**Background**

A rental firm supplies film and television studios with motion control. It needs a motion control camera rig: a dolly that carries a camera along curved track, raises and lowers it, and pans and tilts it, all by recorded moves. Different crews set it up each week, often in a hurry, and set it down wherever there is room.

**Goals**

- Carry 10 kg. The usual camera is a 2.5 kg camcorder with its lens axis 60 mm above its base and a screen that opens to 180 mm from its centreline.
- Circle a subject at a radius of 3 m, with at least 0.8 m of travel on one track section, at 1.1 m/s or more. Also run on straight track and on 3 m curves of the other hand.
- Lens no higher than 1,420 mm at its lowest, with at least 700 mm of lift at 0.2 m/s.
- Pan through at least 300° and tilt from straight down to straight up, both at 60°/s.
- Repeat a move so that passes overlay within 1 mm at the lens.
- Carry on after an emergency stop without finding its reference again.

**Constraints**

- 100 rigs a year.
- Dolly no larger than 900 by 500 mm over its rigid parts.
- Four people lift the rig off its track, with no more than 25 kg each, and set it down on a flat floor without harm.
- If the power fails, the dolly stops within 500 mm from full speed and the camera stays up.
- 230 V single-phase supply, 2,000 W.
- Camera screws to ISO 1222, 1/4-20.
- Indoor use, with dust, cables underfoot and knocks in transport.
- The maker is a plate-working and machining shop that assembles by hand. It can have no moulds made, and at most one simple die.

# The design

**What the moves ask for**

I allow 80 kg for the robot, 15 kg for a track section and 2.5 kg for the camcorder, 97.5 kg in all. With full payload the dolly moves 90 kg. The hard case is 10 kg at full height while the dolly speeds up or brakes, because I estimate that the centre of mass is then 0.76 m above the drive wheels.

**Rolling on straight and curved track**

Four two-wheel bogies carry the dolly on rails 360 mm apart. Each bogie swivels ±14° on its kingpin and rocks ±7°. The 112 mm wheels have polyurethane tyres with a 22 mm groove over a 20 mm rail, so no guide rollers are needed.

Four fixed kingpins would be simpler. Between straight track and a 3 m curve, however, the near rail shifts 1.7 mm relative to the far one. That takes nearly half of the 4 mm of play that the grooves on both rails have between them, before any error in the gauge. So the far kingpins are fixed and the near ones hang on 33 mm swing links.

The rails use the one die: they are extruded in 6063-T6, 20 by 55 mm with a round crown, and bent to the curve. Four ties hold their gauge.

**Grip that does not depend on weight**

Driving two of the eight load wheels is the obvious choice. Each carries 90 × 9.81 / 8 = 110 N, and 97 N of thrust would need a friction coefficient of 0.88. Instead, two 85 mm wheels on upright shafts press on the rails' inner flanks. Two springs of 147 N push them apart, so each tyre has about 290 N and needs only 0.33, or 235 / 2 / 290 = 0.41 when the brakes stop the dolly in a power failure. Whether the tyres grip that well on dusty rails is to be tested.

Each gearmotor slides across the dolly on a profile guide, so thrust does not alter the pressure. The pair floats ±19 mm. Its middle lies 12 mm to one side on this curve and 16 mm to the other on the opposite one.

A 200 W servo gives 0.64 N m × 10 × 0.9 / 0.0425 m = 135 N. Two drives at 97 N accelerate 90 kg at about 2 m/s², so 1.1 m/s takes 0.3 m. Driven wheels slip, so a separate sprung wheel measures the travel.

**A low column with a long lift**

One moving stage would be stiffer. With 700 mm of stroke and 158 mm for its pair of carriages, its fixed tube would end at 1,147 mm. A 10 mm collar and 302 mm up to the lens make 1,459 mm, which is over the limit. Two moving stages of 400 mm each bring the lens down to 1,280 mm and give 800 mm of lift.

Extruded tubes would need three more dies, and welded ones would warp under the guides. So each tube is two face plates screwed to two sides milled to width. The sides set the gauge of the 15 mm profile guides without shims. The moving tubes' plates are faced to 7.94 mm in the set-up that cuts their rail seats, because rolled plate varies too much for the guides.

**One screw for both stages**

A 20 mm ball screw of 10 mm lead lifts the middle stage. Two steel-cord belts, anchored to the fixed tube and clamped to the inner one, double that motion. A second screw would need its own motor on the moving stage, or a sliding drive shaft.

The inner stage's load counts twice at the nut: (11 + 2 × (7 + 11 + 10)) × 9.81 = 657 N. A 400 W servo through a 3:1 belt gives 1.27 × 3 × 2π / 0.01 × 0.85 = 2,030 N. At 3,000 rpm the head rises at 0.33 m/s. The screw can run back under load, so the motor has a brake.

**One arm, and the same joint twice**

A fork would need its second arm outside the camcorder's open screen, 180 mm from the centreline. A single arm leaves that side free. It stands on one side of the pan axis with the camera on the other, which partly balances them.

Pan and tilt share one joint: a size 17 strain wave gear of 100:1 in a 100 mm drum, driven by a 100 W servo through a 2:1 belt. The payload hangs 41 mm under the tilt axis, which takes 10 × 9.81 × 0.041 = 4 N m; the cradle adds about 1.3. The gear is rated at 24 N m. Its input brake holds 0.32 × 100 = 32 N m.

**Making a hundred a year**

Most pieces are 6061-T6 plate, laser-cut and then milled or drilled in jigs, so they stay flat and use stock thicknesses. The pan housing and arm are pocketed from billet, with corners a cutter can reach. Covers are 5052 sheet with 2 mm bends. Pins, hubs and spacers are turned. The encoder hood, with its round top, is printed in nylon powder. Motors, gears, guides, screw, belts, bearings and electronics are bought.

**Power, stops and leads**

A 48 V, 2 kW supply feeds all five drives. The deck's stop button, or one at the desk, opens a safety relay. The controller brakes on a ramp, and 0.8 s later two contactors cut the drives. The 24 V rail stays live, so the encoders on travel, height, pan and tilt keep their positions.

A 19 mm loom hangs in a loop behind the column as slack for the lift. Smaller loops serve pan and tilt.

**Assembly and service**

Bogies, drives, column and head are built aside. The electronics tray goes in from below. The nested stages stand on the foot plate, the fixed tube is lowered over them, and the column is bolted to the deck with ten M8 screws. End covers go on last, since the leads are plugged in through the open ends. Two hatches in the fixed tube reach the belt clamps, lower idlers and ball nut.

**Check against the brief**

- **Payload, 10 kg:** met on drive forces. Sway at full height, and the small margin there against lifting a pair of bogies, are to be tested.
- **Travel:** 17° or 0.89 m fits on one section, at up to 1.26 m/s. The first end sensor trips about 60 mm past the section's middle, or 47 mm with the dolly turned about, so the controller then caps the speed by the distance left and does not stop outright. To be tested.
- **Other track:** bogies and drives fit straight track and both curves. The measuring wheel's arm must follow about 25 mm, which is to be tested. On a curve of the other hand the end sensors pass 184 mm beside the track's outer steel strips, so each end has a second, inner strip for them.
- **Lens height:** met, 1,280 mm at the lowest.
- **Lift:** 800 mm at up to 0.33 m/s. A switch slows the nut to 20 mm/s over its last 45 mm toward either end, which leaves 800 − 2 × 45 = 710 mm at speed. Over 53 mm it would leave 694 mm, short of the 700 needed. Whether the spare 10 mm is enough to get up to 0.2 m/s is to be tested.
- **Pan and tilt:** met, 340° and ±120°, at 90°/s. The camcorder's hood passes the pan motor's cap by only about 1 mm. That leaves little for sway, so the shoe must be set outward by more than the 3 mm that hood and cap overlap sideways; its slots allow 35 mm. Any larger camera must be checked first.
- **Overlay within 1 mm:** to be tested.
- **Restart after a stop:** met by the live encoders.
- **Power failure:** the travel brakes give 2 × 0.5 × 10 / 0.0425 = 235 N, which stops 90 kg from 1.26 m/s in 0.30 m, plus the brakes' delay. At the lifting limit of 100 kg, with 10 kg of payload, it takes 0.37 m. To be tested. Lift and head have brakes. The tilt's holds 32 N m against 5.3, so the camera keeps its angle. The lift's has no torque specified yet: it must hold more than 657 × 0.01 / (2π × 3) = 0.35 N m, and has to be ordered for that.
- **Size:** met, about 850 by 430 mm, wheels included. The legs it needs off the track must fold back within 500 mm.
- **Lifting:** 80 kg is 20 kg each. The pieces as drawn add up to nearer 90 kg, or 23 each. That leaves 4 × 25 − 90 = 10 kg for the legs, bogie hooks and cable chain still to come; to be weighed. Off the track the dolly stands on four keels, 3 mm below its sensors. They are only 224 mm apart over their outsides, so a sideways push of 80 × 9.81 × 0.112 / 1.36 = 65 N at the head's top starts to tip the rig. Setting down without harm is thus missed, and someone must steady the rig there. It needs legs that swing out to 600 mm apart, for 80 × 9.81 × 0.3 / 1.36 = 173 N; their hinges and locks, clear of the bogies, have to be worked out.
- **Supply:** 29 A × 48 V = 1.4 kW rated. With all drives at their limits the 48 V load is 38 A or 1.82 kW, before the supply's own losses. At 90% efficiency that draws 2.03 kW, just over the limit, so the controller holds the load to 2,000 × 0.9 / 48 = 37.5 A; the peak input is to be tested.
- **ISO 1222 screws:** met, two 1/4-20 screws that stand 5.2 + 12 − 12.7 = 4.5 mm out of the camera slide.
- **Tooling:** met, one die and no moulds.
- **Dust, cables and knocks:** felt wipes the column's stages and sheet covers close the dolly's ends; to be tested.

Some weak spots remain. Nothing hooks under the rails, and a push of 90 × 9.81 × 0.18 / 2.13 = 75 N at the top of the raised head tips the rig sideways, so a steady stand on the track is missed. The rails need a groove in their outer flanks for hooks on the bogies, and the track needs wider feet. How the hooks release for lifting off, and how far the feet spread, have to be worked out. I estimate that a pair of bogies lifts at 250 N m, while moves give 194 N × 0.76 m = 147. A current limit of 340 N would give 340 N × 14/15 × 0.76 m = 241, as the rotors take a fifteenth. In braking the gearboxes' losses add to the force, and the same current would give 241 / 0.9² = 298 N m, which lifts the bogies. So the drives' current is limited to 230 N, for 163 N m, and in braking to 170 N, for 170 / 0.9² × 14/15 × 0.76 = 149 N m. Neither limit may be raised. The track has no end bumpers and relies on two sensors, so a sure stop at its ends is missed. It needs damped end buffers with a stroke of more than 0.5 × 90 × 1.26² / (250 / 0.76) = 0.22 m, as a shorter stop lifts the bogies, and a section longer by that stroke at each end, to keep the travel. The buffers' make and their hold on the track have to be worked out. The loom's upper clip hangs under the head flange, 26 mm above the middle collar when the column is down; on the inner tube it would come within 9 mm, which can pinch a finger. Leads that can't snag are missed: the hanging loops can catch on scenery and pull the rig over, so the loom needs a cable chain, and the smaller loops need elastic ties that draw in their slack. The chain's way past both stages, and the ties' pull over the whole pan and tilt, have to be worked out.

The model below doesn't have the swing-out legs, the hooks and their rail groove, the wider feet, the end buffers and longer section, the cable chain or the elastic ties. Please hold its release until they are drawn. The current limits for driving, braking and the 48 V load are settings for the first run.

design.py (build123d, millimetres) builds the pieces and their assembly, and ends with product, the parts list, where each made piece names the folder of its shop programs. Its other words: bodies: what moves as one, the first standing still; joins: how the copies of a body hold; joints: a tree, each at 0 in the pose drawn; stops: copies that meet at the end of a range; couples: gears, screws, belts and cables; springs: their two ends; cables: drawn only; order: each copy with the way it comes from, and how far; show: about six seconds of the product at work; carries: the load of its use; yearly: how many are made in a year; spec: the ratings, loads, sizes and flows of such a product; drives: what moves each axis; tools: tool points with their payload. Part 1 of 5:

FILE: design.py
"""Rail camera robot: a dolly on curved track, a telescopic column, and a single-arm pan and tilt head."""

import math
from collections import defaultdict

from build123d import *


UP, DOWN, RIGHT, LEFT, BACK, FRONT = (0, 0, 1), (0, 0, -1), (1, 0, 0), (-1, 0, 0), (0, 1, 0), (0, -1, 0)
STANDING, HANGING = (Align.CENTER, Align.CENTER, Align.MIN), (Align.CENTER, Align.CENTER, Align.MAX)

# Ranges, in degrees each way
TRAVEL, PAN_RANGE, TILT_RANGE = 8.5, 170, 120

# Screws and fits
PITCH = {3: 0.5, 4: 0.7, 5: 0.8, 6: 1.0, 8: 1.25, 10: 0.75, 12: 1.0, 16: 1.0}
CLEARANCE = {3: 3.4, 4: 4.5, 5: 5.5, 6: 6.6, 8: 9.0}  # ISO 273, medium
CAP_HEAD = {3: (5.5, 2.5), 4: (7, 3), 5: (8.5, 4), 6: (10, 5), 8: (13, 6)}  # ISO 4762: head, key
BUTTON_HEAD = {3: (5.7, 2), 4: (7.6, 2.5), 5: (9.5, 3), 6: (10.5, 4), 8: (14, 5)}  # ISO 7380: head, key
FLAT_HEAD = 2.24  # ISO 10642: head over thread
LEAD_IN, EDGE_BREAK, SLIP, PRESS = 0.5, 0.5, 0.04, 0.02
# Screws in the bogies, drives, guides and head go in with medium thread locker

# Stock thicknesses
GAUGE_16, GAUGE_14, GAUGE_11, GAUGE_10 = 1.52, 1.9, 3.04, 3.42
PLATE_5, PLATE_6, PLATE_8, PLATE_10, PLATE_13, PLATE_16, PLATE_19, PLATE_25 = 4.76, 6.35, 7.94, 9.53, 12.7, 15.88, 19.05, 25.4
BEND_R, BOARD_T = 2, 1.6

# Bearings: bore, outside, width
WHEEL_BEARING, PIVOT_BEARING, SCREW_BEARING = (15, 35, 11), (12, 28, 8), (15, 32, 9)  # 6202, 7001, 7002
THICK_D, THICK_T = 17, 3  # DIN 7349 M6
SMALL_WASHER, SERRATED_WASHER = (3.2, 7, 0.5), (4.3, 8, 0.5)  # ISO 7089 M3, DIN 6798 M4
WIDE_WASHER = (6.6, 22, 2)  # ISO 7094 M6

# Track
TRACK_R, TRACK_GAUGE, SECTION_ANGLE, SECTION_SKEW = 3000, 360, 33, -0.4
OUTER_R, INNER_R = TRACK_R + TRACK_GAUGE / 2, TRACK_R - TRACK_GAUGE / 2
RAIL_W, RAIL_H = 20, 55
RAIL_SOCKET_D, RAIL_SOCKET_DEPTH, RAIL_SOCKET_Z = 10, 25, 40  # for the pins that join the next section
TIE_W, TIE_H, TIE_L, TIE_SCREW_Y, TIE_ANGLES = 44.45, 15.875, TRACK_GAUGE - RAIL_W - 0.06, 15, (-15, -5, 5, 15)
TIE_R = INNER_R + (RAIL_W + TIE_L) / 2

# Bogies
WHEEL_D, TREAD_D, WHEEL_W, GROOVE_W, HUB_D, WHEELBASE = 112, 82, 32, 22, 72, 136
AXLE_Z = RAIL_H + TREAD_D / 2
CHEEK_GAP, CHEEK_R, CHEEK_TOP_R, CHEEK_HOLE, ROCKER_RISE, ROCKER_D = 34, 24, 26, 8.2, 41, 14
CHEEK_SWEEP = 170
BOND_PLAY, HUB_LIP, HUB_LIP_W = 0.06, 3, 2  # each tyre is bonded on its hub, up to a lip
AXLE_COLLAR_D = 19
KINGPIN_D, KINGPIN_DROP, KINGPIN_SEAT_D, PIVOT_GAP = 41, 11, 16, 2
STOP_PIN_D, STOP_PIN_L, STOP_PIN_OUT, STOP_PCD, STOP_POCKET_D = 4, 12, 5, 36, 13
ROCK_PIN_OUT, ROCK_PCD, ROCK_POCKET_D, ROCK_POCKET_DEPTH = 2.8, 32, 8, 3
SWING, ROCK = (2 * math.degrees(math.asin((pocket - STOP_PIN_D) / 2 / pcd)) for pocket, pcd in ((STOP_POCKET_D, STOP_PCD), (ROCK_POCKET_D, ROCK_PCD)))
LINK_THROW, LINK_W, LINK_H, LINK_BORE = 33, 38, 30, 23
LINK_LIP_D, LINK_LIP_T = 20, 2.5
PIVOT_X, PIVOT_Y, PIN_SPIGOT, BLOCK_SCREW_X = 282, TRACK_GAUGE / 2, 5, (-5, 11)
FAR_KINGPIN_Y = 183

# Chassis
DECK_TOP, DECK_L, DECK_W, DECK_END_W, DECK_CORNER_R = 215, 592, 428, 392, 8
DECK_Z = DECK_TOP - PLATE_13
LINK_Z = DECK_Z - PIVOT_GAP - LINK_H
TUB_W, TUB_Z = 224, 78
SIDE_Y, TUB_H = (TUB_W - PLATE_10) / 2, DECK_Z - TUB_Z
NOSE = [(390, TUB_H), (405, 97), (405, 42), (397, 0)]
BULKHEAD_X, BULKHEAD_SCREW_Z, BULKHEAD_NOTCH = 87, (9, 104), (160, 80)
DECK_SCREW_X, COVER_SCREW_X, COVER_SCREW_Z = (74, 150, 270), (312, 372), 70
NEAR_FLOOR_X, FAR_FLOOR_X = (-372, -79, 79, 372), (-372, -160, 79, 372)  # floor screws; the far side leaves room for the measuring wheel
DECK_BLANK_X, DECK_BLANK_Y = (-188, -153), 53
KEEL_Z, KEEL_MARGIN, KEEL_TAPER = 21, 12, 6  # the dolly's lowest points, 3 under the sensors
HANDLE_X, HANDLE_L, HANDLE_H, HANDLE_BAR, HANDLE_POST, HANDLE_TOE, HANDLE_BOW = 238, 150, 40, 7, 10, 26, 520
TOE_BLOCK, TOE_BLOCK_SCREWS, TOE_SEAT, POST_SEAT = (40, 15.875, 19.05), (14, -11), 5, 33
HANDLE_Y = TUB_W / 2 - PLATE_10 - TOE_BLOCK[1] / 2
VENT_L, VENT_W, VENT_PITCH, VENT_SPAN = 26, 5, 14, 140
GRIP_L, GRIP_TOP, GRIP_H, GRIP_BAR, GRIP_Y = 140, 96, 42, 11, 182
SKIRT_L, SKIRT_Y, SKIRT_H, SKIRT_NOTCH, SKIRT_RETURN, SKIRT_SCREW_PITCH = 208, 208, 130, 20, 30, 31
GUARD_X, GUARD_L, GUARD_Y, GUARD_H, GUARD_SCREW_X, GUARD_SCREW_PITCH = 147, 78, 201, 76, -11, 24
TAB_W, TAB_HOLE, CLINCH_HOLE = 20, 12, 5.4

# Travel drives: two wheels on upright shafts, sprung apart against the rails' inner flanks, so that the bogies keep all the weight
DRIVE_D, DRIVE_HUB_D, DRIVE_W, DRIVE_Z, DRIVE_BOSS_D, DRIVE_SKEW = 85, 72, 20, 35, 32, 16
DRIVE_SPAN = TRACK_GAUGE - RAIL_W - DRIVE_D
DRIVE_FLOAT, DRIVE_SQUEEZE = 19, (-2, 4)  # the pair floats across to suit straight track and either curve
DRIVE_PAD, LUG_W, LUG_X, ARM_SCREW_Y, ARM_CORNER_R = 78, 12, 62, (-22, 8), 4.5
DRIVE_GUIDE_L, DRIVE_GUIDE_Z, DRIVE_CARRIAGE_Y = 150, 99, (68, 116)
SPRING_X, SPRING_D, SPRING_WIRE, SPRING_COILS, SPRING_FITTED, SPRING_FREE = 52, 15.5, 2.2, 9, 43, 56
SPRING_ROD_L, SPRING_ROD_IN, SPRING_SEAT, SPRING_SLEEVE_D = 220, 14, 3, 10.6
NOTCHES = [(-40, 48, 105), (-69, 0, 40)]  # in a side plate, for gearmotor and arm: from, to, height
TRAY_NOTCH_W, TRAY_NOTCH_Y = 142, DRIVE_SPAN / 2 - DRIVE_FLOAT - DRIVE_PAD / 2
GEARBOX_Z, GEARBOX_RISE, GEARBOX_REACH, GEARBOX_SHAFT, GEARBOX_SHOULDER, TRAVEL_MOTOR_L, TRAVEL_RATIO = 71, 79, 62, 35, 5, 101, 10
DRIVE_OFFSET = GEARBOX_Z - DRIVE_Z
DRIVE_BOSS, DRIVE_WEB = GEARBOX_SHOULDER - DRIVE_OFFSET, GEARBOX_SHAFT + 1 - DRIVE_OFFSET
# Servo faces: flange, pilot, bolt circle, shaft, screw
SERVO_60, SERVO_40 = (60, 50, 70, 14, 5), (40, 30, 46, 8, 4)
KEY_W, KEY_RISE, KEYWAY_RISE = 5, 2, 2.3  # DIN 6885
MOTOR_FLANGE, SHAFT_FLAT, SHAFT_60, SHAFT_40 = 7, 0.5, 30, 25
MOTOR_SOCKET, MOTOR_SOCKET_BACK = (16, 8, 14), {SERVO_60: 8, SERVO_40: 35}

# Column
COLUMN_X, STAGE_STROKE = -17, 400
FOOT_LEFT, FOOT_RIGHT, FOOT_W, RISER_MARGIN = -112, 196, 219, 5
FOOT_Z = DECK_TOP + PLATE_19
FOOT_TOP = FOOT_Z + PLATE_25
FOOT_SCREW_X, FOOT_SCREW_Y = (-81, -27, 27, 81, 180), 100
FOOT_DOWEL_D, FOOT_DOWEL_L, FOOT_DOWEL_SEAT, FOOT_DOWEL_SLOT = 8, 40, 11, 2
# Each tube is two face plates screwed to two sides, which are milled to width and so set the guides' gauge.
SIDE_CHANNEL, FIXED_INSIDE = (158.75, 44.45, PLATE_6), 158.2  # the fixed tube's sides are stock channel: back, leg, wall
GUIDE_H, GUIDE_SEAT = 16, 1.5
MIDDLE_DEPTH = FIXED_INSIDE - 2 * (GUIDE_H - GUIDE_SEAT)
INNER_DEPTH = MIDDLE_DEPTH - 2 * (PLATE_8 + GUIDE_H - GUIDE_SEAT)
# Tubes: width, depth, length
FIXED, MIDDLE, INNER = (194, FIXED_INSIDE + 2 * PLATE_10, 593), (163, MIDDLE_DEPTH, 628), (122, INNER_DEPTH, 669)
TUBE_R = {FIXED: 3, MIDDLE: 4, INNER: 1}
SIDE_T, CHANNEL_W, FACE_SCREW_PITCH = {MIDDLE: PLATE_19, INNER: PLATE_13}, {MIDDLE: 78, INNER: 42}, {MIDDLE: 104, INNER: 112}
FACE_SCREW_Z, FACE_SCREW_COUNT, BASE_SCREW_X, BASE_SCREW_SINK, COLLAR_SCREW_X = 35, 6, (28, 84), 7, 84
BUFFER_D, BUFFER_H, BUFFER_Y, INNER_BUFFER = 25, 20, 46, (48, 34)
NUT_PLATE_Z = FOOT_TOP + BUFFER_H
MIDDLE_Z = NUT_PLATE_Z + PLATE_10
INNER_Z = MIDDLE_Z + BUFFER_H
FIXED_TOP, MIDDLE_TOP, INNER_TOP = FOOT_TOP + FIXED[2], MIDDLE_Z + MIDDLE[2], INNER_Z + INNER[2]
COLLAR_GAP, FELT_T, FELT_W, FELT_R, FELT_INSET, FELT_SQUEEZE, FELT_PLAY = 1, 5, 5, 2, 15, 0.6, 0.5
COLLAR_H, COLLAR_RIM, COLLAR_PLAY, COLLAR_EDGE_R, COLLAR_SCREW_Z = 22, 2.5, 0.05, 1.5, 910
RISER_WINDOW = (256, 134)
BAND_H, BAND_LEG, BAND_PLAY, BAND_SCREW_X, BAND_SCREW_Y, BAND_SCREW_Z = 44, 30, 0.2, 73, 68, (18, 34)
PLAQUE_W, PLAQUE_H, PLAQUE_Z, PLAQUE_MARGIN = 68, 306, 563, 5
HATCH, HATCH_R, HATCH_Z, HATCH_LAP = (90, 82), 8, 338, 10  # to reach belt clamps, idlers, switches and ball nut
WAIST_SCREW, LOW_SCREW = (62, 570), (86, 338)
# Size 15 miniature profile guides. A moving tube has its two rails in milled seats; their carriages are at the top of the tube round it
GUIDE_X, GUIDE_W, GUIDE_T, GUIDE_L, GUIDE_PITCH, GUIDE_SCREW_Z, MIDDLE_GUIDE_DROP, INNER_GUIDE_DROP = 22, 15, 9.5, 560, 40, 5, 3, 47
CARRIAGE_W, CARRIAGE_L, CARRIAGE_HOLES, CARRIAGE_SPAN, CARRIAGE_SCREW_SINK = 32, 43, (25, 20), 115, 3.5
SWITCH_SIZE, SWITCH_PITCH, MAGNET_D, MAGNET_H = (10, 42, 12), 32, 6, 3
LOW_SWITCH_Z, HOME_SWITCH_Z = 322, 365
SWITCH_LEAD = 6  # a reed closes 8 from its magnet, so 2 before the buffer
SLOW_RUN = HOME_SWITCH_Z - LOW_SWITCH_Z  # so far before each limit a second reed slows the nut to 20 mm/s
# Ball screw and its belt
BALL_SCREW_D, BALL_SCREW_LEAD, NUT_D, NUT_L, NUT_FLANGE_D, NUT_FLANGE_T, NUT_PCD = 20, 10, 36, 45, 58, 10, 47
SCREW_STOP_D, SCREW_BUFFER_BORE, SCREW_BUFFER_H = 32, 19.4, 10
BALL_SCREW_L = BUFFER_H + NUT_L + STAGE_STROKE + SCREW_BUFFER_H
RETAINER_D, RETAINER_BORE, RETAINER_PCD = 58, 27, 44
LIFT_MOTOR_X, LIFT_MOTOR_L, LIFT_MOTOR_SINK, LIFT_TEETH, LIFT_PULLEY_W, LIFT_PULLEY_Z = 146.5, 119, 12, (20, 60), 14, 218
LIFT_PULLEY_BOSS = FOOT_TOP - 2 * SCREW_BEARING[2] - LIFT_PULLEY_Z - LIFT_PULLEY_W
LIFT_SLED, LIFT_SLED_SCREWS, LIFT_SLED_TRAVEL, PINION_PORT_D = (68, 104), (15, 44), 5, 44
LIFT_SLED_Z = FOOT_TOP - LIFT_MOTOR_SINK - PLATE_6
LIFT_PORT_Y = 59.5
LIFT_BELT, HEAD_BELT = (1.7, 9), (1.2, 6)  # back, width
# Stage belts
IDLER_TEETH, IDLER_D, IDLER_W, IDLER_AXLE_D, IDLER_AXLE_L, IDLER_SCREW_Y, IDLER_FLAT = 15, 22.65, 21, 10, 46, 18, 3
IDLER_Z, IDLER_WINDOW, CLAMP_WINDOW, WINDOW_R = (312, 897), (23, 30), (42, 44), 3.5
STAGE_BELT_W, STAGE_BELT_T, CLAMP_Z, CLAMP_W, CLAMP_L, CLAMP_SCREW_Y = 16, 1.65, 360, 40, 40, 14
ANCHOR_X, ANCHOR_Z, TAKE_UP = FIXED[0] / 2 - PLATE_6 - PLATE_10, 826.5, 10  # a whole number of teeth from the clamp
MIDDLE_CHANNEL_X = ANCHOR_X - STAGE_BELT_T - IDLER_D / 2
INNER_CHANNEL_X = MIDDLE_CHANNEL_X - IDLER_D / 2 - STAGE_BELT_T - GAUGE_16
IDLER_GUARD, IDLER_GUARD_Z, IDLER_GUARD_SCREW_Y, IDLER_GUARD_RECESS = (102, 11), 895.5, 45, 1  # stays 28 over the fixed collar: ISO 13854 asks 25 for a finger
TOOTH_W, TOOTH_H, TOOTH_Y = 3.4, 1.2, (2.5, 7.5, 12.5, 17.5)
# Hoods: length, width, height
MOTOR_BOX, ENCODER_HOOD, HOOD_TAB = (98, 136, 123), (108, 76, 63), 17
BOX_SOCKET, BOX_BLANK_Z = (49, 99), 44
HOOD_R, HOOD_EDGE_R = ENCODER_HOOD[1] / 2, 2
HOOD_WALL, HOOD_FLANGE, HOOD_SCREW_X, HOOD_SCREW_Y, WIRE_HOLE_D = 2.5, 3, (-58, -12), 46, 6
WIRE_X, WIRE_ARM_L, WIRE_ARM_W, WIRE_ARM_SCREW_X = 113, 68, 14, (63, 75)
DRAW_WIRE_R, DRAW_WIRE_L, DRAW_WIRE_H, DRAW_WIRE_NOZZLE, DRAW_WIRE_Z, DRAW_WIRE_LEAD = 31, 40, 52, 3, 814, (-16, 38)
DECK_CLIP = (104, -158)
LOOM_D, TRAILING_D, CLIP_REACH, CLIP_RISE, FIXED_CLIP, INNER_CLIP = 19, 22, 24, 17, (86, 779), (-12, 51)  # the inner one is under the head flange

# Head
FLANGE_D, FLANGE_T, BASE_D, BASE_T, BASE_BOSS = 148, 12, 150, 9, 5
SPIGOT_D, SPIGOT_H, FLANGE_PCD = 80, 3, 120  # head mount: 80 spigot, six M8
DRUM_D, DRUM_L, DRUM_GAP = 100, 35, 1
DRUM_BORE, DRUM_FLOOR, DRUM_PCD, DRUM_SPIGOT_D = 82, 8, 91, 30
DRUM_FACE = DRUM_L + DRUM_GAP
PAN_Z = INNER_TOP + FLANGE_T + BASE_T + BASE_BOSS + DRUM_FACE
CASE_R, PAN_L, PAN_H, ARM_L, ARM_H, ARM_EDGE_R = 62, 63, 74, 281, 80, 6
PAN_LID_R, ARM_LID_R, CAP_EDGE_R, CASE_CORNER_R = 1, 2, 1.5, 2.5
TILT_Z = PAN_Z + ARM_L
CASE_WALL, CASE_FLOOR, BAY_FLOOR, BAY_START, POCKET_R, WELL_R, LEDGE_Z = 10, 6, 10, 56, 11, 43, 23
CASE_BOLT_Y, CASE_BOLT_Z, CASE_DOWEL_D, CASE_DOWEL_Y, CASE_PORT, CASE_PORT_D = 45, (18, 55), 5, 25, (28, 42), 18
LID_INSET, LID_END_INSET, LID_BOSS_R, CAP_SIZE, CAP_H, CAP_X, CAP_R = 5.8, 15, 6, 66, 22.5, -21, 7
CAP_POCKET, CAP_ROOF, CAP_SCREWS = (62, 48), 2, (22, 28.5)
PORT_Z, BNC_X, HEAD_SOCKET_X, LOOM_SOCKET = 59, (-55, -75), (-156, -176), (26, 28)
# Size 17 hollow strain wave unit and its drive
GEAR_D, GEAR_CASE_L, GEAR_OUTPUT_D, GEAR_PILOT_D, GEAR_PILOT_H, GEAR_PCD, GEAR_OUTPUT_PCD = 80, 12, 70, 48, 2, 72, 54
GEAR_SHAFT_D, GEAR_BORE, GEAR_RATIO = 18, 12, 100
GEAR_L = DRUM_FACE - DRUM_FLOOR
BRAKE_D, BRAKE_H, BRAKE_PCD, BRAKE_HUB_D = 46, 10, 37, 26
HEAD_MOTOR_X, HEAD_MOTOR_L, HEAD_TEETH, HEAD_PULLEY_W, HEAD_PULLEY_Z = -30.3, 67.5, (18, 36), 8, 13
MOTOR_PLATE, MOTOR_PLATE_PCD, MOTOR_PLATE_TRAVEL = (43, 80), 95, (-0.5, 2)
MOTOR_PLATE_TOP = LEDGE_Z + GAUGE_10
ROD_D, ROD_TOP, ROD_SPIGOT_D, ROD_SPIGOT_L, SPACER_H = 10, 33, 7, 4, 10
POST_D, POST_TOP, POST_SPIGOT_D, POST_PILOT_D = 9, 35.5, 6, 4.5
ENCODER_BOARD, ENCODER_BOARD_X, ENCODER_HOLES, ENCODER_PAD = (35, 66), 10.5, (16, 28), 22
HEAD_DRIVE, HEAD_DRIVE_AT, HEAD_BOARD, HEAD_BOARD_X, BOARD_MARGIN = (62, 40, 22), (-98, 24), (70, 80), -174, 5

# Cradle
UPRIGHT_DROP, SHELF_L, SHELF_SCREW_Y, SHELF_SLOT, SHELF_SLOT_Y = 134, 146, (-34, 0, 34), 70, 28
SHELF_X, SHELF_Z = DRUM_FACE + PLATE_13 - PAN_L, TILT_Z - UPRIGHT_DROP
CAMERA_X, SHOE_W, SHOE_L, SLIDE_L = 74, 75, 90, 150
DOVETAIL_W, DOVETAIL_H, DOVETAIL_ANGLE, DOVETAIL_PLAY, DOVETAIL_LAND = 52, 8, 60, 0.2, 1
CAMERA_SCREW_D, CAMERA_SCREW_Y, CAMERA_SLOT, CAMERA_SEAT = 6.35, 15, 80, 5.2  # 1/4-20 UNC, ISO 1222
THUMB_Y, THUMB_Z = -27, 3.5
CATCH_Y, CATCH_D, CATCH_TIP_X, CATCH_STROKE, CATCH_THREAD_L, CATCH_BODY = 32, 4, 21, 5, 10, 9  # index plunger
CATCH_GROOVE_X, CATCH_GROOVE_L, CATCH_GROOVE_H, CATCH_RAMP_X, CATCH_RAMP_ANGLE = 17.5, 44, 6, 19.5, 25
SLIDE_Z = SHELF_Z + PLATE_13 + PLATE_16 - DOVETAIL_H

# Electrics
STOP_BUTTON, STOP_HOLE, STOP_PANEL, STOP_RECESS_D = (-259, 50), 22.5, 6, 44  # IEC 60947 panel hole, in a panel of 6 at most
SOCKET_HOLE, SOCKET_FLANGE, SOCKET_L, PLUG_L = 12.3, 2, 15, 24  # M12 round connectors, IEC 61076-2
HYBRID_HOLE = 16.3  # M16 round connector
TERMINAL, UNIT_FOOT = 12, 3
DECK_SOCKETS, COVER_SOCKETS = [(258, 30), (280, -30)], [(314, -5), (342, 20), (335, -45), (325, 62)]
# On the floor tray: size, then places
SUPPLY, SUPPLY_AT = (295, 127, 41), [(-245, 33)]
SUPPLY_RISE = 25  # on spacers, so that its fan draws from the cover's vents and blows over the bulkhead's sill
CONVERTER, CONVERTER_AT = (74, 58, 24), [(-135, -66), (-345, -66)]
SAFETY_RELAY, SAFETY_RELAY_AT = (115, 23, 98), [(-238, -50)]
CONTACTOR, CONTACTOR_AT = (40, 36, 52), [(325, 72), (368, 72)]
FILTER, FILTER_AT = (75, 50, 30), [(263, 68)]
SERVO_DRIVE, SERVO_DRIVE_AT = (118, 26, 70), [(165, -62), (165, -28), (165, 6)]
CONTROLLER, CONTROLLER_AT = (118, 66, 35), [(165, 62)]
POWER_BOARD, POWER_BOARD_AT = (130, 110), (315, -35)
POWER_PADS = {"supply": (50, -36), "contactors": (18, -36), "far drive": (-57, -32), "near drive": (-57, -14), "lift drive": (-57, 6), "head": (-57, 26),
              "converters": (55, 20), "precharge": (40, 47), "state": (-25, 47)}
HEAD_PADS = {"loom": (-27, 0), "camera": (-11, -32), "lens": (8, -32), "tilt drive": (27, -15), "pan drive": (27, 15), "tilt encoder": (8, 32), "pan encoder": (-12, 32)}
FLOOR_PORT, PORT_D = (99, 80), 10
END_SENSOR_X, END_SENSOR_Y, END_SENSOR_L, END_SENSOR_GAP, END_MARK_W, END_MARK_LAP = 200, -90, 70, 5, 18, 8
END_SENSOR_TOP = TIE_H + GAUGE_11 + END_SENSOR_GAP + END_SENSOR_L - TUB_Z
TRAY_EARTH, COVER_EARTH, DECK_EARTH, LUG_T, LUG_REACH, LUG_H, NUT_H = (360, 34), (372, -10), (235, 78), 0.8, 10, 8, 3.2
EARTH_PAD_D = 14  # masked bare round each earth stud, on both faces
RESISTOR, RESISTOR_Z, RESISTOR_PORT = (66, 47, 24), 66, (164, 108)
GAUGE_WHEEL_D, GAUGE_WHEEL_X, GAUGE_WHEEL_Z, GAUGE_SQUEEZE, GAUGE_MOUNT, GAUGE_SCREW_X = 63.66, 100, 25, 0.2, (155, 85), 9


# Places. A hole's or screw's place has its z axis pointing out of the work.
def at(x=0, y=0, z=0, way=UP):
    return Plane((x, y, z), x_dir=BACK if way[0] else RIGHT, z_dir=way).location


def pair(half, middle=0):
    return (middle - half, middle + half)


def both(values):
    return [side * v for side in (-1, 1) for v in values]


def grid(xs, ys, zs, way=UP):
    xs, ys, zs = (v if isinstance(v, (tuple, list)) else [v] for v in (xs, ys, zs))
    return [at(x, y, z, way) for x in xs for y in ys for z in zs]


def spots(points, z, way=UP):
    return [at(x, y, z, way) for x, y in points]


def ring(pcd, count, z, way=UP, start=0):
    return [Rot(0, 0, start + 360 * k / count) * at(pcd / 2, 0, z, way) for k in range(count)]


def within(frames, places):
    return [frame * place for frame in (frames if isinstance(frames, list) else [frames]) for place in places]


def sunk(places, depth):
    return [place * Pos(0, 0, -depth) for place in places]


def flipped(places):
    return [place * Rot(180, 0, 0) for place in places]


def lowered(places, z):
    return within(Pos(0, 0, -z), places)


def local(frame, places):
    """These places, as the piece that stands at frame has them."""
    return within(frame.inverse(), places)


def twice(places):
    """These places, and the same half a turn about Z."""
    return places + within(Rot(0, 0, 180), places)


# Features, on the part that is being built
def rod(d, z0, z1, x=0, y=0, mode=Mode.ADD):
    with Locations((x, y, z0)):
        Cylinder(d / 2, z1 - z0, align=STANDING, mode=mode)


def block(xs, ys, zs, mode=Mode.ADD):
    with Locations((xs[0], ys[0], zs[0])):
        Box(xs[1] - xs[0], ys[1] - ys[0], zs[1] - zs[0], align=Align.MIN, mode=mode)


def drill(places, d, depth):
    with Locations(*places):
        Cylinder(d / 2, depth, align=HANGING, mode=Mode.SUBTRACT)


def sink(places, d, mouth):
    with Locations(*places):
        Cone(d / 2, mouth / 2, (mouth - d) / 2, align=HANGING, mode=Mode.SUBTRACT)


def seat(places, d, depth):
    """A bore that fits, with its lead-in."""
    drill(places, d, depth)
    sink(places, d, d + 2 * LEAD_IN)


def port(places, d, depth):
    """A cable's way through a thick wall, with its mouth eased."""
    drill(places, d, depth)
    sink(places, d, d + 1.6)


def ease(piece, *ends):
    """Chamfers the outline of a plate: its underside is end 0, and its top is end -1."""
    levels = piece.faces().sort_by(Axis.Z)
    chamfer([edge for end in ends for edge in levels[end].outer_wire().edges()], EDGE_BREAK)


def clear(places, size, depth):
    drill(places, CLEARANCE[size], depth)


def ream(places, d, depth):
    drill(places, d, depth)


def tap_drill(size):
    return round(size - PITCH[size] + 0.01, 1)


def tap_through(places, size, depth):
    drill(places, size, depth)


def tap(places, size, depth):
    """A blind thread, drilled three pitches deeper."""
    drill(places, size, depth)
    drill(places, tap_drill(size), depth + 3 * PITCH[size])


def countersink(places, size, depth):
    clear(places, size, depth)
    sink(places, CLEARANCE[size], FLAT_HEAD * size)


def counterbore(places, size, depth, sunk_by):
    clear(places, size, depth)
    drill(places, CAP_HEAD[size][0] + 1, sunk_by)


def keyway(bore, z0, z1):
    block((0, bore / 2 + KEYWAY_RISE), pair(KEY_W / 2), (z0, z1), Mode.SUBTRACT)


def turn(*points):
    """Revolves an outline of (diameter, z) about Z; a third number chamfers that corner."""
    with BuildSketch() as half:
        Polygon(*[(d / 2, z) for d, z, *_ in points], align=None)
        for d, z, *edge in points:
            if edge:
                chamfer(half.vertices().sort_by_distance((d / 2, z, 0))[0], edge[0])
    revolve(Plane.XZ * half.sketch.face(), Axis.Z)


def prism(outline, z0, z1, mode=Mode.ADD, place=Location()):
    extrude(place * Pos(0, 0, z0) * outline, z1 - z0, dir=Plane(place).z_dir, mode=mode)


# Outlines
def rounded(length, width, radius, x=0, y=0):
    with BuildSketch() as outline:
        with Locations((x, y)):
            RectangleRounded(length, width, radius)
    return outline.sketch


def slot(length, width, x=0, y=0, angle=0):
    with BuildSketch() as outline:
        with Locations((x, y)):
            SlotCenterToCenter(length, width, rotation=angle)
    return outline.sketch


def hexagon(across):
    with BuildSketch() as outline:
        RegularPolygon(across / 2, 6, major_radius=False)
    return outline.sketch


def nose_outline(radius, length):
    """Round about the origin, and square at -length."""
    with BuildSketch() as outline:
        with BuildLine():
            Polyline((0, radius), (-length, radius), (-length, -radius), (0, -radius))
            ThreePointArc((0, -radius), (radius, 0), (0, radius))
        make_face()
    return outline.sketch


def lap(r0, r1, x):
    """Round a circle at the origin and one at x, as a belt lies."""
    cos = (r0 - r1) / x
    sin = math.sqrt(1 - cos ** 2)
    side = math.copysign(1, x)
    with BuildSketch() as outline:
        with BuildLine():
            upper = Line((r0 * cos, r0 * sin), (x + r1 * cos, r1 * sin))
            lower = Line((r0 * cos, -r0 * sin), (x + r1 * cos, -r1 * sin))
            ThreePointArc(upper @ 0, (-side * r0, 0), lower @ 0)
            ThreePointArc(upper @ 1, (x + side * r1, 0), lower @ 1)
        make_face()
    return outline.sketch


def folded(points, thickness, radius=BEND_R):
    """The section of a bent sheet that lies to the left of a line through the points."""
    points = [Vector(*p) for p in points]
    ways = [(b - a).normalized() for a, b in zip(points, points[1:])]
    lefts = [Vector(-w.Y, w.X) for w in ways]
    mitres = [lefts[0], *((a + b) / (1 + a.dot(b)) for a, b in zip(lefts, lefts[1:])), lefts[-1]]
    far = [p + m * thickness for p, m in zip(points, mitres)]
    turns_left = [a.cross(b).Z > 0 for a, b in zip(ways, ways[1:])]
    with BuildSketch() as section:
        with BuildLine():
            FilletPolyline(*points, radius=[radius + thickness * left for left in turns_left])
            FilletPolyline(*far, radius=[radius + thickness * (not left) for left in turns_left])
            Line(points[0], far[0])
            Line(points[-1], far[-1])
        make_face()
    return section.sketch


def rail_section():
    half = RAIL_W / 2
    with BuildSketch() as section:
        with BuildLine():
            flanks = FilletPolyline((-half, RAIL_H - half), (-half, 0), (half, 0), (half, RAIL_H - half), radius=0.5)
            ThreePointArc(flanks @ 1, (0, RAIL_H), flanks @ 0)
        make_face()
    return section.sketch


def pulley_d(teeth, pitch):
    """Outside diameter of an HTD pulley."""
    return teeth * pitch / math.pi - {3: 0.76, 5: 1.14}[pitch]


def toothed(d, teeth, pitch):
    with BuildSketch() as outline:
        Circle(d / 2)
        with PolarLocations(d / 2 - 0.1 * pitch, teeth, 180 / teeth):
            Circle(0.3 * pitch, mode=Mode.SUBTRACT)
    return outline.sketch


# The far bogies are fixed to the deck and so set the centre of the curve; the near ones find their rail on swing links.
def kingpin_radius(rail_r):
    return math.sqrt(rail_r ** 2 - (WHEELBASE / 2) ** 2)


CURVE_Y = FAR_KINGPIN_Y + math.sqrt(kingpin_radius(INNER_R) ** 2 - PIVOT_X ** 2)
FAR_DRIVE_Y = CURVE_Y - INNER_R - (RAIL_W + DRIVE_D) / 2
END_MARK_R = math.hypot(END_SENSOR_X, CURVE_Y - END_SENSOR_Y)
TURNED_Y = math.sqrt(kingpin_radius(OUTER_R) ** 2 - PIVOT_X ** 2) - FAR_KINGPIN_Y  # to the curve's centre, with the dolly turned about
INNER_MARK_R = math.hypot(END_SENSOR_X, TURNED_Y + END_SENSOR_Y)
GAUGE_WHEEL_Y = CURVE_Y - math.sqrt((INNER_R + (RAIL_W + GAUGE_WHEEL_D) / 2 - GAUGE_SQUEEZE) ** 2 - GAUGE_WHEEL_X ** 2)
GAUGE_ARM = (GAUGE_MOUNT[0] - GAUGE_WHEEL_X, GAUGE_MOUNT[1] - GAUGE_WHEEL_Y)


def link_angle(x):
    reach = math.hypot(x, CURVE_Y + PIVOT_Y)
    opening = math.acos((reach ** 2 + LINK_THROW ** 2 - kingpin_radius(OUTER_R) ** 2) / (2 * reach * LINK_THROW))
    return math.degrees(math.atan2(CURVE_Y + PIVOT_Y, -x) - opening)


# Hole patterns that two pieces share
def side_width(stage):
    return stage[1] - 2 * PLATE_8


def end_holes(stage, z, way=UP):
    """In the ends of a stage's sides, on both hands of the belt channel."""
    return grid(pair((stage[0] - SIDE_T[stage]) / 2), pair((side_width(stage) + CHANNEL_W[stage]) / 4), z, way)


def face_screws(stage, z, under=0):
    """Two rows up the front of a stage that stands at z."""
    heights = [z + FACE_SCREW_Z + k * FACE_SCREW_PITCH[stage] for k in range(FACE_SCREW_COUNT)]
    return grid(pair((stage[0] - SIDE_T[stage]) / 2), under - stage[1] / 2, heights, FRONT)


def base_holes(z):
    return grid(both(BASE_SCREW_X), (PLATE_10 - FIXED[1]) / 2, z, DOWN)


def collar_holes(z):
    return grid(pair(COLLAR_SCREW_X), (PLATE_10 - FIXED[1]) / 2, z)


def servo_holes(face, z, way=UP):
    return ring(face[2], 4, z, way, 45)


def unit_holes(size, z=0, way=DOWN):
    """Two fixing holes of an electric unit; four if it is wide."""
    return grid(pair(size[0] / 2 - 6), pair(size[1] / 2 - 15) if size[1] > 100 else 0, z, way)


def board_holes(size, z):
    return grid(pair(size[0] / 2 - BOARD_MARGIN), pair(size[1] / 2 - BOARD_MARGIN), z)


def hood_holes(size, z):
    return grid((30, size[0] - 18), pair(size[1] / 2 + HOOD_TAB - 7), z)


def encoder_hood_holes(z):
    return grid(HOOD_SCREW_X, pair(HOOD_SCREW_Y), z)


def guide_holes(z, length=GUIDE_L):
    count = math.ceil(length / GUIDE_PITCH)
    return grid(0, [length / 2 + GUIDE_PITCH * (k - (count - 1) / 2) for k in range(count)], z)


def carriage_holes(z=GUIDE_H):
    return grid(pair(CARRIAGE_HOLES[0] / 2), pair(CARRIAGE_HOLES[1] / 2), z)


def carriages(guides):
    """Two at the top of each rail."""
    return within(guides, grid(0, pair(CARRIAGE_SPAN / 2, GUIDE_L - (CARRIAGE_SPAN + CARRIAGE_L + 1) / 2), 0))


def carriage_screws(guides, over):
    return within(carriages(guides), carriage_holes(GUIDE_H + over))


def jack_hole():
    return [at(0, CLAMP_L / 2, PLATE_10 / 2, BACK)]


def switch_holes():
    return grid(0, pair(SWITCH_PITCH / 2), 0, DOWN)


def clamp_holes(z):
    return grid(pair(CLAMP_SCREW_Y), pair(CLAMP_L / 4), z)


def lift_sled_holes(z):
    return grid(*map(pair, LIFT_SLED_SCREWS), z)


def hatch_holes(z):
    return grid(pair(HATCH[0] / 2 + HATCH_LAP / 2), pair(HATCH[1] / 2 + HATCH_LAP / 2), z)


def idler_guard_holes(z):
    return grid(pair(IDLER_GUARD_SCREW_Y), 0, z)


def plaque_holes(z):
    return grid(pair(PLAQUE_W / 2 - PLAQUE_MARGIN), pair(PLAQUE_H / 2 - PLAQUE_MARGIN), z)


def lid_holes(length, z):
    radius, last = CASE_R - LID_INSET, LID_INSET - length
    rows = round(length / 90)
    return ring(2 * radius, 4, z, start=-45)[:2] + grid([last + k * (length - 30) / rows for k in range(rows + 1)], pair(radius), z)


def cap_holes(z):
    return grid(pair(CAP_SCREWS[0], CAP_X), pair(CAP_SCREWS[1]), z, DOWN)


def encoder_holes(z):
    return grid(ENCODER_HOLES[0], pair(ENCODER_HOLES[1]), z)


def tie_screws(rail_r):
    side = 1 if rail_r > TRACK_R else -1
    return within([Rot(0, 0, a) for a in TIE_ANGLES], grid(rail_r + side * RAIL_W / 2, pair(TIE_SCREW_Y), TIE_H / 2, (side, 0, 0)))


def end_mark_holes(z, radius):
    return [Pos(-radius, 0) * Rot(0, 0, a) * at(radius, 0, z) for a in pair((TIE_ANGLES[1] - TIE_ANGLES[0]) / 2)]


def skirt_holes(z, way=UP):
    return grid([SKIRT_SCREW_PITCH * k for k in range(-2, 3)], TAB_HOLE, z, way)


def guard_holes(z, way=UP):
    return grid(GUARD_SCREW_X, (TAB_HOLE, TAB_HOLE + GUARD_SCREW_PITCH), z, way)


def motor_plate_holes(z, way=UP):
    return ring(MOTOR_PLATE_PCD, 4, z, way, 135)[:2]


def stop_pin(z, way=UP, side=1):
    return ring(STOP_PCD, 1, z, way, 90 - 45 * side)[0]


def cheek_holes(z):
    return spots([(-WHEELBASE / 2, 0), (WHEELBASE / 2, 0), (0, ROCKER_RISE)], z)


# Places on the dolly
TRAY_UNITS = [(SUPPLY, SUPPLY_AT), (CONVERTER, CONVERTER_AT), (FILTER, FILTER_AT), (SERVO_DRIVE, SERVO_DRIVE_AT), (CONTROLLER, CONTROLLER_AT),
              (SAFETY_RELAY, SAFETY_RELAY_AT), (CONTACTOR, CONTACTOR_AT)]
FLOOR_Z = TUB_Z - GAUGE_11
TRAY_SCREWS = [hole for size, places in TRAY_UNITS for hole in within(spots(places, FLOOR_Z), unit_holes(size))]
FLOOR_SCREWS = grid(NEAR_FLOOR_X, -SIDE_Y, FLOOR_Z, DOWN) + grid([-x for x in FAR_FLOOR_X], SIDE_Y, FLOOR_Z, DOWN)
GAUGE_SCREWS = grid(pair(GAUGE_SCREW_X, GAUGE_MOUNT[0]), GAUGE_MOUNT[1], TUB_Z)
END_SENSORS = grid(pair(END_SENSOR_X), END_SENSOR_Y, TUB_Z)
TRAY_STUD, COVER_STUD, DECK_LUG = at(*TRAY_EARTH, TUB_Z), at(*COVER_EARTH, DECK_Z, DOWN), at(*DECK_EARTH, DECK_Z, DOWN)
LUG_Z = SERRATED_WASHER[2] + NUT_H
TRAY_LUGS = [TRAY_STUD * Pos(0, 0, LUG_Z + k * LUG_T) * Rot(0, 0, 180 - 90 * k) for k in range(3)]
COVER_LUG, DECK_EYE = COVER_STUD * Pos(0, 0, LUG_Z), DECK_LUG * Pos(0, 0, SERRATED_WASHER[2])
POWER_SPACERS = within(Pos(*POWER_BOARD_AT), board_holes(POWER_BOARD, TUB_Z))
DECK_SCREWS = grid(both(DECK_SCREW_X), pair(SIDE_Y), DECK_TOP)
PIN_SCREWS = grid(pair(PIVOT_X), -PIVOT_Y, DECK_TOP)
BLOCK_SCREWS = grid(both([PIVOT_X - LINK_THROW + x for x in BLOCK_SCREW_X]), FAR_KINGPIN_Y, DECK_TOP)
DECK_BLANKS = grid(DECK_BLANK_X, pair(DECK_BLANK_Y), DECK_TOP)
POSTS = grid(pair(HANDLE_X), pair(HANDLE_Y), DECK_TOP)
TOE_SCREW_X = HANDLE_L - HANDLE_TOE + 6
TOES = grid(pair(HANDLE_X + TOE_SCREW_X), pair(HANDLE_Y), DECK_Z)
SIDE_SCREWS = grid(pair(BULKHEAD_X), BULKHEAD_SCREW_Z, PLATE_10) + grid(
    both(pair(TOE_BLOCK_SCREWS[0], HANDLE_X + TOE_SCREW_X)), TUB_H + TOE_BLOCK_SCREWS[1], PLATE_10)
GRIP_SCREWS = grid(pair((GRIP_L - GRIP_BAR) / 2), pair(GRIP_Y), DECK_Z, DOWN)
SKIRTS, GUARD = twice([at(0, -SKIRT_Y, DECK_Z)]), at(GUARD_X, -GUARD_Y, DECK_Z)
APRON_SCREWS = within(SKIRTS, skirt_holes(PLATE_13)) + within(GUARD, guard_holes(PLATE_13))
BULKHEAD = at(-BULKHEAD_X - PLATE_10 / 2, 0, TUB_Z, RIGHT)
DRIVE_GUIDE_LINE = at(PLATE_10 / 2 - BULKHEAD_X, 0, DRIVE_GUIDE_Z, RIGHT) * Rot(0, 0, -90)
DRIVE_GUIDE = DRIVE_GUIDE_LINE * Pos(0, PLATE_10 + 0.5 - TUB_W / 2)

# Places in a travel drive; its origin is on the floor under the wheel, and its own Y points to the other drive
DRIVE_FRAMES = {"far": Pos(0, FAR_DRIVE_Y) * Rot(0, 0, 180), "near": Pos(0, FAR_DRIVE_Y - DRIVE_SPAN)}
ARM_X = PLATE_10 / 2 + GUIDE_H - BULKHEAD_X
DRIVE_ARM = at(ARM_X, 0, GEARBOX_Z, RIGHT)
DRIVE_CARRIAGES = within(DRIVE_GUIDE_LINE, grid(0, DRIVE_CARRIAGE_Y, 0))
ARM_SCREWS = grid(ARM_X + PLATE_16 / 2, ARM_SCREW_Y, GEARBOX_Z - PLATE_16, DOWN)
GEARBOX = Rot(0, 0, 90 - DRIVE_SKEW) * at(z=GEARBOX_Z, way=DOWN)
GEARBOX_INPUT = at(GEARBOX_REACH, 0, -GEARBOX_RISE, RIGHT) * Rot(0, 0, 90)
SPRING_ROD, SPRING_LUG = grid(pair(SPRING_X), DRIVE_PAD / 2, GEARBOX_Z - PLATE_16 / 2, BACK)

# Places about the column's axis
COLUMN = Pos(COLUMN_X, 0, 0)
FOOT_SCREWS = grid(FOOT_SCREW_X, pair(FOOT_SCREW_Y), FOOT_TOP)
FOOT_DOWELS = grid(130, pair(FOOT_SCREW_Y - 8), FOOT_TOP)
FIXED_FACES, FIXED_SIDES = twice([at(0, -FIXED_INSIDE / 2, FOOT_TOP, FRONT)]), twice([at(FIXED[0] / 2, 0, FOOT_TOP) * Rot(0, 0, 90)])
MIDDLE_FACES, INNER_FACES = (twice([at(0, -side_width(stage) / 2, z, FRONT)]) for stage, z in ((MIDDLE, MIDDLE_Z), (INNER, INNER_Z)))
MIDDLE_SIDES, INNER_SIDES = (twice([at(stage[0] / 2 - SIDE_T[stage], 0, z, RIGHT)]) for stage, z in ((MIDDLE, MIDDLE_Z), (INNER, INNER_Z)))
MIDDLE_GUIDES = twice([at(-GUIDE_X, GUIDE_SEAT - MIDDLE[1] / 2, FIXED_TOP - MIDDLE_GUIDE_DROP - GUIDE_L, FRONT)])
INNER_GUIDES = twice([at(GUIDE_X, GUIDE_SEAT - INNER[1] / 2, MIDDLE_TOP - INNER_GUIDE_DROP - GUIDE_L, FRONT)])
HIGH_SWITCH_Z = (LOW_SWITCH_Z + STAGE_STROKE - SLOW_RUN, LOW_SWITCH_Z + STAGE_STROKE)
SWITCHES = grid(0, -FIXED_INSIDE / 2, (LOW_SWITCH_Z, HOME_SWITCH_Z), BACK) + grid(0, FIXED_INSIDE / 2, HIGH_SWITCH_Z, FRONT)
SWITCH_MAGNETS = [at(0, side * MIDDLE[1] / 2, LOW_SWITCH_Z - side * SWITCH_LEAD, (0, side, 0)) for side in (-1, 1)]
IDLERS = twice(grid(MIDDLE_CHANNEL_X, 0, IDLER_Z, RIGHT))
IDLER_SCREWS = within(IDLERS, grid(pair(IDLER_SCREW_Y), 0, IDLER_FLAT))
IDLER_GUARDS = twice([at(MIDDLE[0] / 2, 0, IDLER_GUARD_Z, RIGHT)])
CLAMP_PADS = twice([at(INNER_CHANNEL_X, 0, CLAMP_Z, RIGHT)])
ANCHORS, TENSIONERS = (twice([at(ANCHOR_X, 0, z, RIGHT)]) for z in (ANCHOR_Z, ANCHOR_Z - CLAMP_L - TAKE_UP))
ANCHOR_SCREWS = twice(grid(FIXED[0] / 2, pair(CLAMP_SCREW_Y), ANCHOR_Z, RIGHT))
BANDS = twice([at(z=FIXED_TOP - BAND_H)])
BAND_HOLES = grid(pair(BAND_SCREW_X), -FIXED[1] / 2 - GAUGE_16, BAND_SCREW_Z, FRONT)
BAND_LEG_HOLES = [at(side * (FIXED[0] / 2 + BAND_PLAY + GAUGE_16), -BAND_SCREW_Y, z, (side, 0, 0)) for side in (-1, 1) for z in BAND_SCREW_Z]
RIGHT_HATCH, LEFT_HATCH = twice([at(FIXED[0] / 2, 0, HATCH_Z, RIGHT)])
PLAQUE = at(0, -FIXED[1] / 2, PLAQUE_Z, FRONT)
WAIST_SCREWS, LOW_SCREWS = (grid(pair(x), -FIXED[1] / 2, z, FRONT) for x, z in (WAIST_SCREW, LOW_SCREW))
FIXED_SCREWS = LOW_SCREWS + WAIST_SCREWS + within(BANDS[0], sunk(BAND_HOLES, GAUGE_16))
RIM_SCREWS = twice([at(0, -MIDDLE[1] / 2 - COLLAR_RIM, COLLAR_SCREW_Z, FRONT)])
LIFT_MOTOR = at(LIFT_MOTOR_X, 0, FOOT_TOP - LIFT_MOTOR_SINK)
MOTOR_BOX_PLACE = at(FIXED[0] / 2 + 0.5, 0, FOOT_TOP)
BOX_SOCKET_PLACE, BOX_BLANK = grid(BOX_SOCKET[0], -MOTOR_BOX[1] / 2, (BOX_SOCKET[1], BOX_BLANK_Z), FRONT)
DRAW_WIRE_PLACE = at(FIXED[0] / 2, 0, DRAW_WIRE_Z, RIGHT) * Rot(0, 0, 90)
DRAW_WIRE_HOLES = grid(-DRAW_WIRE_L - 8, pair(22), UNIT_FOOT)
CLIPS = [at(FIXED_CLIP[0], -FIXED[1] / 2, FIXED_CLIP[1], FRONT), at(*INNER_CLIP, INNER_TOP, DOWN) * Rot(0, 0, 180)]
SWITCH_PORT = at(FIXED[0] / 2, -50, FOOT_TOP + BUFFER_H / 2, RIGHT)

# Places in the head; a gear case has its joint's axis along its own Z, and its motor toward its own -X
PAN = Pos(0, 0, PAN_Z)
TILT = Plane((-PAN_L, 0, TILT_Z), x_dir=UP, z_dir=LEFT).location
PAN_IN_ARM = TILT.inverse() * PAN
CASE_BOLTS = grid(-PAN_L, pair(CASE_BOLT_Y), CASE_BOLT_Z, LEFT)
CASE_DOWELS = grid(-PAN_L, pair(CASE_DOWEL_Y), CASE_BOLT_Z[0] - 4, LEFT)
CASE_PORTS = grid(-PAN_L, *CASE_PORT, LEFT)
BNC_PORTS = grid(BNC_X, -CASE_R, PORT_Z, FRONT)
HEAD_SOCKETS = grid(HEAD_SOCKET_X, -CASE_R, PORT_Z, FRONT) + grid(-ARM_L, *LOOM_SOCKET, LEFT)
HEAD_DRIVES = grid(HEAD_DRIVE_AT[0], pair(HEAD_DRIVE_AT[1]), BAY_FLOOR)
HEAD_SPACERS = within(Pos(HEAD_BOARD_X, 0), board_holes(HEAD_BOARD, BAY_FLOOR))
LID_END_SCREW = at(LID_END_INSET - ARM_L, 0, ARM_H)

# Track
def rail(radius):
    with BuildPart() as piece:
        start = Rot(0, 0, -SECTION_ANGLE / 2) * at(radius, 0, 0, FRONT)
        revolve(start * rail_section().face(), Axis.Z, SECTION_ANGLE)
        clear(tie_screws(radius), 6, RAIL_W + 1)
        sink(sunk(tie_screws(radius), -1), CLEARANCE[6], FLAT_HEAD * 6 + 2)
        ends = [Rot(0, 0, side * SECTION_ANGLE / 2) * at(radius, 0, RAIL_SOCKET_Z, (0, side, 0)) for side in (-1, 1)]
        seat(ends, RAIL_SOCKET_D, RAIL_SOCKET_DEPTH)
    return piece.part


def make_outer_rail():
    return rail(OUTER_R)


def make_inner_rail():
    return rail(INNER_R)


def make_tie():
    with BuildPart() as piece:
        Box(TIE_L, TIE_W, TIE_H)
        tap(twice(grid(TIE_L / 2, pair(TIE_SCREW_Y), 0, RIGHT)), 6, 18)
        tap([at(radius - TIE_R, 0, TIE_H / 2) for radius in (END_MARK_R, INNER_MARK_R)], 3, 7)
    return piece.part


def end_mark(radius):
    left, right = (hole.position for hole in end_mark_holes(0, radius))
    with BuildPart() as piece:
        with BuildSketch():
            with BuildLine() as middle:
                ThreePointArc(left - Vector(0, END_MARK_LAP), (0, 0), right + Vector(0, END_MARK_LAP))
            trace(middle.line, END_MARK_W)
        extrude(amount=GAUGE_11, dir=UP)
        ease(piece, 0, -1)
        countersink(end_mark_holes(GAUGE_11, radius), 3, GAUGE_11)
    return piece.part


def make_end_mark():
    return end_mark(END_MARK_R)


def make_inner_end_mark():
    """The sensors find it when the dolly stands turned about, as on a curve of the other hand."""
    return end_mark(INNER_MARK_R)


# Bogies
def make_wheel_hub():
    _, bore, width = WHEEL_BEARING
    half, lip = WHEEL_W / 2, HUB_D + HUB_LIP
    with BuildPart() as piece:
        turn((bore - 5, -half), (lip, -half), (lip, HUB_LIP_W - half), (HUB_D, HUB_LIP_W - half), (HUB_D, half, LEAD_IN), (bore - PRESS, half, LEAD_IN),
             (bore - PRESS, -width), (bore - 5, -width))
    return piece.part


def tyre_ring(hub_d, d, width, edge):
    """Polyurethane of 95 Shore A, with a recess for the hub's lip."""
    half, bore = width / 2, hub_d + BOND_PLAY
    turn((bore + HUB_LIP, -half), (d, -half, edge), (d, half, edge), (bore, half), (bore, HUB_LIP_W - half), (bore + HUB_LIP, HUB_LIP_W - half))


def make_wheel_tyre():
    with BuildPart() as piece:
        tyre_ring(HUB_D, WHEEL_D, WHEEL_W, 1.5)
        groove = slot(GROOVE_W, GROOVE_W, TREAD_D / 2 + GROOVE_W)
        revolve(Plane.XZ * groove.face(), Axis.Z, mode=Mode.SUBTRACT)
    return piece.part


def make_wheel_axle():
    d, _, width = WHEEL_BEARING
    half = CHEEK_GAP / 2
    with BuildPart() as piece:
        turn((0, -half), (AXLE_COLLAR_D, -half, LEAD_IN), (AXLE_COLLAR_D, -width), (d, -width), (d, half - 0.2, LEAD_IN), (0, half - 0.2))
        tap_through([at(z=half)], 8, CHEEK_GAP)
    return piece.part


def make_axle_spacer():
    bore, length = WHEEL_BEARING[0] + 0.2, CHEEK_GAP / 2 - WHEEL_BEARING[2]
    with BuildPart() as piece:
        turn((bore, 0), (AXLE_COLLAR_D, 0), (AXLE_COLLAR_D, length, 0.3), (bore, length, 0.3))
    return piece.part


def make_bogie_cheek():
    half = WHEELBASE / 2
    # One arc on each side touches the round end and the crown.
    sweep = CHEEK_SWEEP
    with BuildPart() as piece:
        with BuildSketch() as outline:
            with BuildLine():
                axle, crown = Vector(half, 0), Vector(0, ROCKER_RISE)
                span, near, far = (crown - axle).length, sweep - CHEEK_R, sweep - CHEEK_TOP_R
                opening = math.degrees(math.acos((span ** 2 + near ** 2 - far ** 2) / (2 * span * near)))
                centre = axle + (crown - axle).normalized().rotate(Axis.Z, opening) * near
                low, high = (centre + (p - centre).normalized() * sweep for p in (axle, crown))
                Line((0, -CHEEK_R), (half, -CHEEK_R))
                ThreePointArc((half, -CHEEK_R), (half + CHEEK_R, 0), low)
                RadiusArc(low, high, -sweep)
                RadiusArc(high, (0, ROCKER_RISE + CHEEK_TOP_R), -CHEEK_TOP_R)
                mirror(about=Plane.YZ)
            make_face()
        extrude(amount=PLATE_6, dir=UP)
        drill(cheek_holes(PLATE_6), CHEEK_HOLE, PLATE_6)
        drill([at(0, ROCKER_RISE + ROCK_PCD / 2, 0, DOWN)], ROCK_POCKET_D, ROCK_POCKET_DEPTH)
    return piece.part


def make_rocker_pin():
    half = CHEEK_GAP / 2
    with BuildPart() as piece:
        turn((0, -half), (ROCKER_D - SLIP, -half, LEAD_IN), (ROCKER_D - SLIP, half, LEAD_IN), (0, half))
        tap_through([at(z=half)], 8, CHEEK_GAP)
    return piece.part


def make_kingpin():
    """The origin is on the rocker pin's axis."""
    d, _, width = PIVOT_BEARING
    shoulder = LINK_Z - AXLE_Z - ROCKER_RISE
    top = shoulder + 2 * width - 0.3
    with BuildPart() as piece:
        turn((0, -KINGPIN_DROP), (KINGPIN_D, -KINGPIN_DROP, 3), (KINGPIN_D, shoulder - PIVOT_GAP, LEAD_IN), (KINGPIN_SEAT_D, shoulder - PIVOT_GAP),
             (KINGPIN_SEAT_D, shoulder), (d, shoulder), (d, top, LEAD_IN), (0, top))
        for side in (-1, 1):
            block(pair(KINGPIN_D), pair(2, side * (CHEEK_GAP / 2 + 1.9)), pair(top), Mode.SUBTRACT)
        seat([at(0, 0.1 - CHEEK_GAP / 2, 0, FRONT)], ROCKER_D, CHEEK_GAP)
        seat(twice([at(0, 0.1 - CHEEK_GAP / 2, ROCK_PCD / 2, FRONT)]), STOP_PIN_D - PRESS, STOP_PIN_L - ROCK_PIN_OUT + 1)
        tap([at(z=top)], 6, 13)
        drill([stop_pin(shoulder - PIVOT_GAP)], STOP_POCKET_D, STOP_PIN_OUT - 1)
    return piece.part


def pivot_bore(place, height):
    """Two bearings go in back to back, up to a lip. A wide washer or flange turns clear behind the lip, and keeps the bogie on when the dolly is lifted."""
    depth = 2 * PIVOT_BEARING[2]
    drill([place], LINK_LIP_D, depth + LINK_LIP_T)
    seat([place], PIVOT_BEARING[1] - PRESS, depth)
    drill(flipped(sunk([place], height)), LINK_BORE, height - depth - LINK_LIP_T)


def kingpin_housing(height):
    """The kingpin's bearings go in from below, a throw away from the origin."""
    prism(rounded(LINK_THROW + LINK_W, LINK_W, 6, LINK_THROW / 2), 0, height)
    seat([Pos(LINK_THROW, 0) * stop_pin(0, DOWN)], STOP_PIN_D - PRESS, STOP_PIN_L - STOP_PIN_OUT + 1)
    pivot_bore(at(LINK_THROW, way=DOWN), height)


def make_swing_link():
    with BuildPart() as piece:
        kingpin_housing(LINK_H)
        pivot_bore(at(z=LINK_H), LINK_H)
        seat([stop_pin(LINK_H, UP, side) for side in (-1, 1)], STOP_PIN_D - PRESS, STOP_PIN_L - STOP_PIN_OUT + 1)
    return piece.part


def make_kingpin_block():
    top = LINK_H + PIVOT_GAP
    with BuildPart() as piece:
        kingpin_housing(top)
        tap(grid(BLOCK_SCREW_X, 0, top), 6, 15)
    return piece.part


def make_link_pin():
    d, _, width = PIVOT_BEARING
    _, flange_d, flange_t = WIDE_WASHER
    top, bottom = 2 * width + PIVOT_GAP + PIN_SPIGOT - 1, -THICK_T - flange_t
    with BuildPart() as piece:
        turn((0, bottom), (flange_d, bottom, LEAD_IN), (flange_d, -THICK_T), (KINGPIN_SEAT_D, -THICK_T), (KINGPIN_SEAT_D, 0), (d, 0), (d, top, LEAD_IN), (0, top))
        tap([at(z=top)], 6, 14)
    return piece.part


def make_link_spacer():
    bore = PIVOT_BEARING[0] + 0.2
    with BuildPart() as piece:
        turn((bore, 0), (KINGPIN_SEAT_D, 0), (KINGPIN_SEAT_D, PIVOT_GAP, 0.3), (bore, PIVOT_GAP, 0.3))
    return piece.part
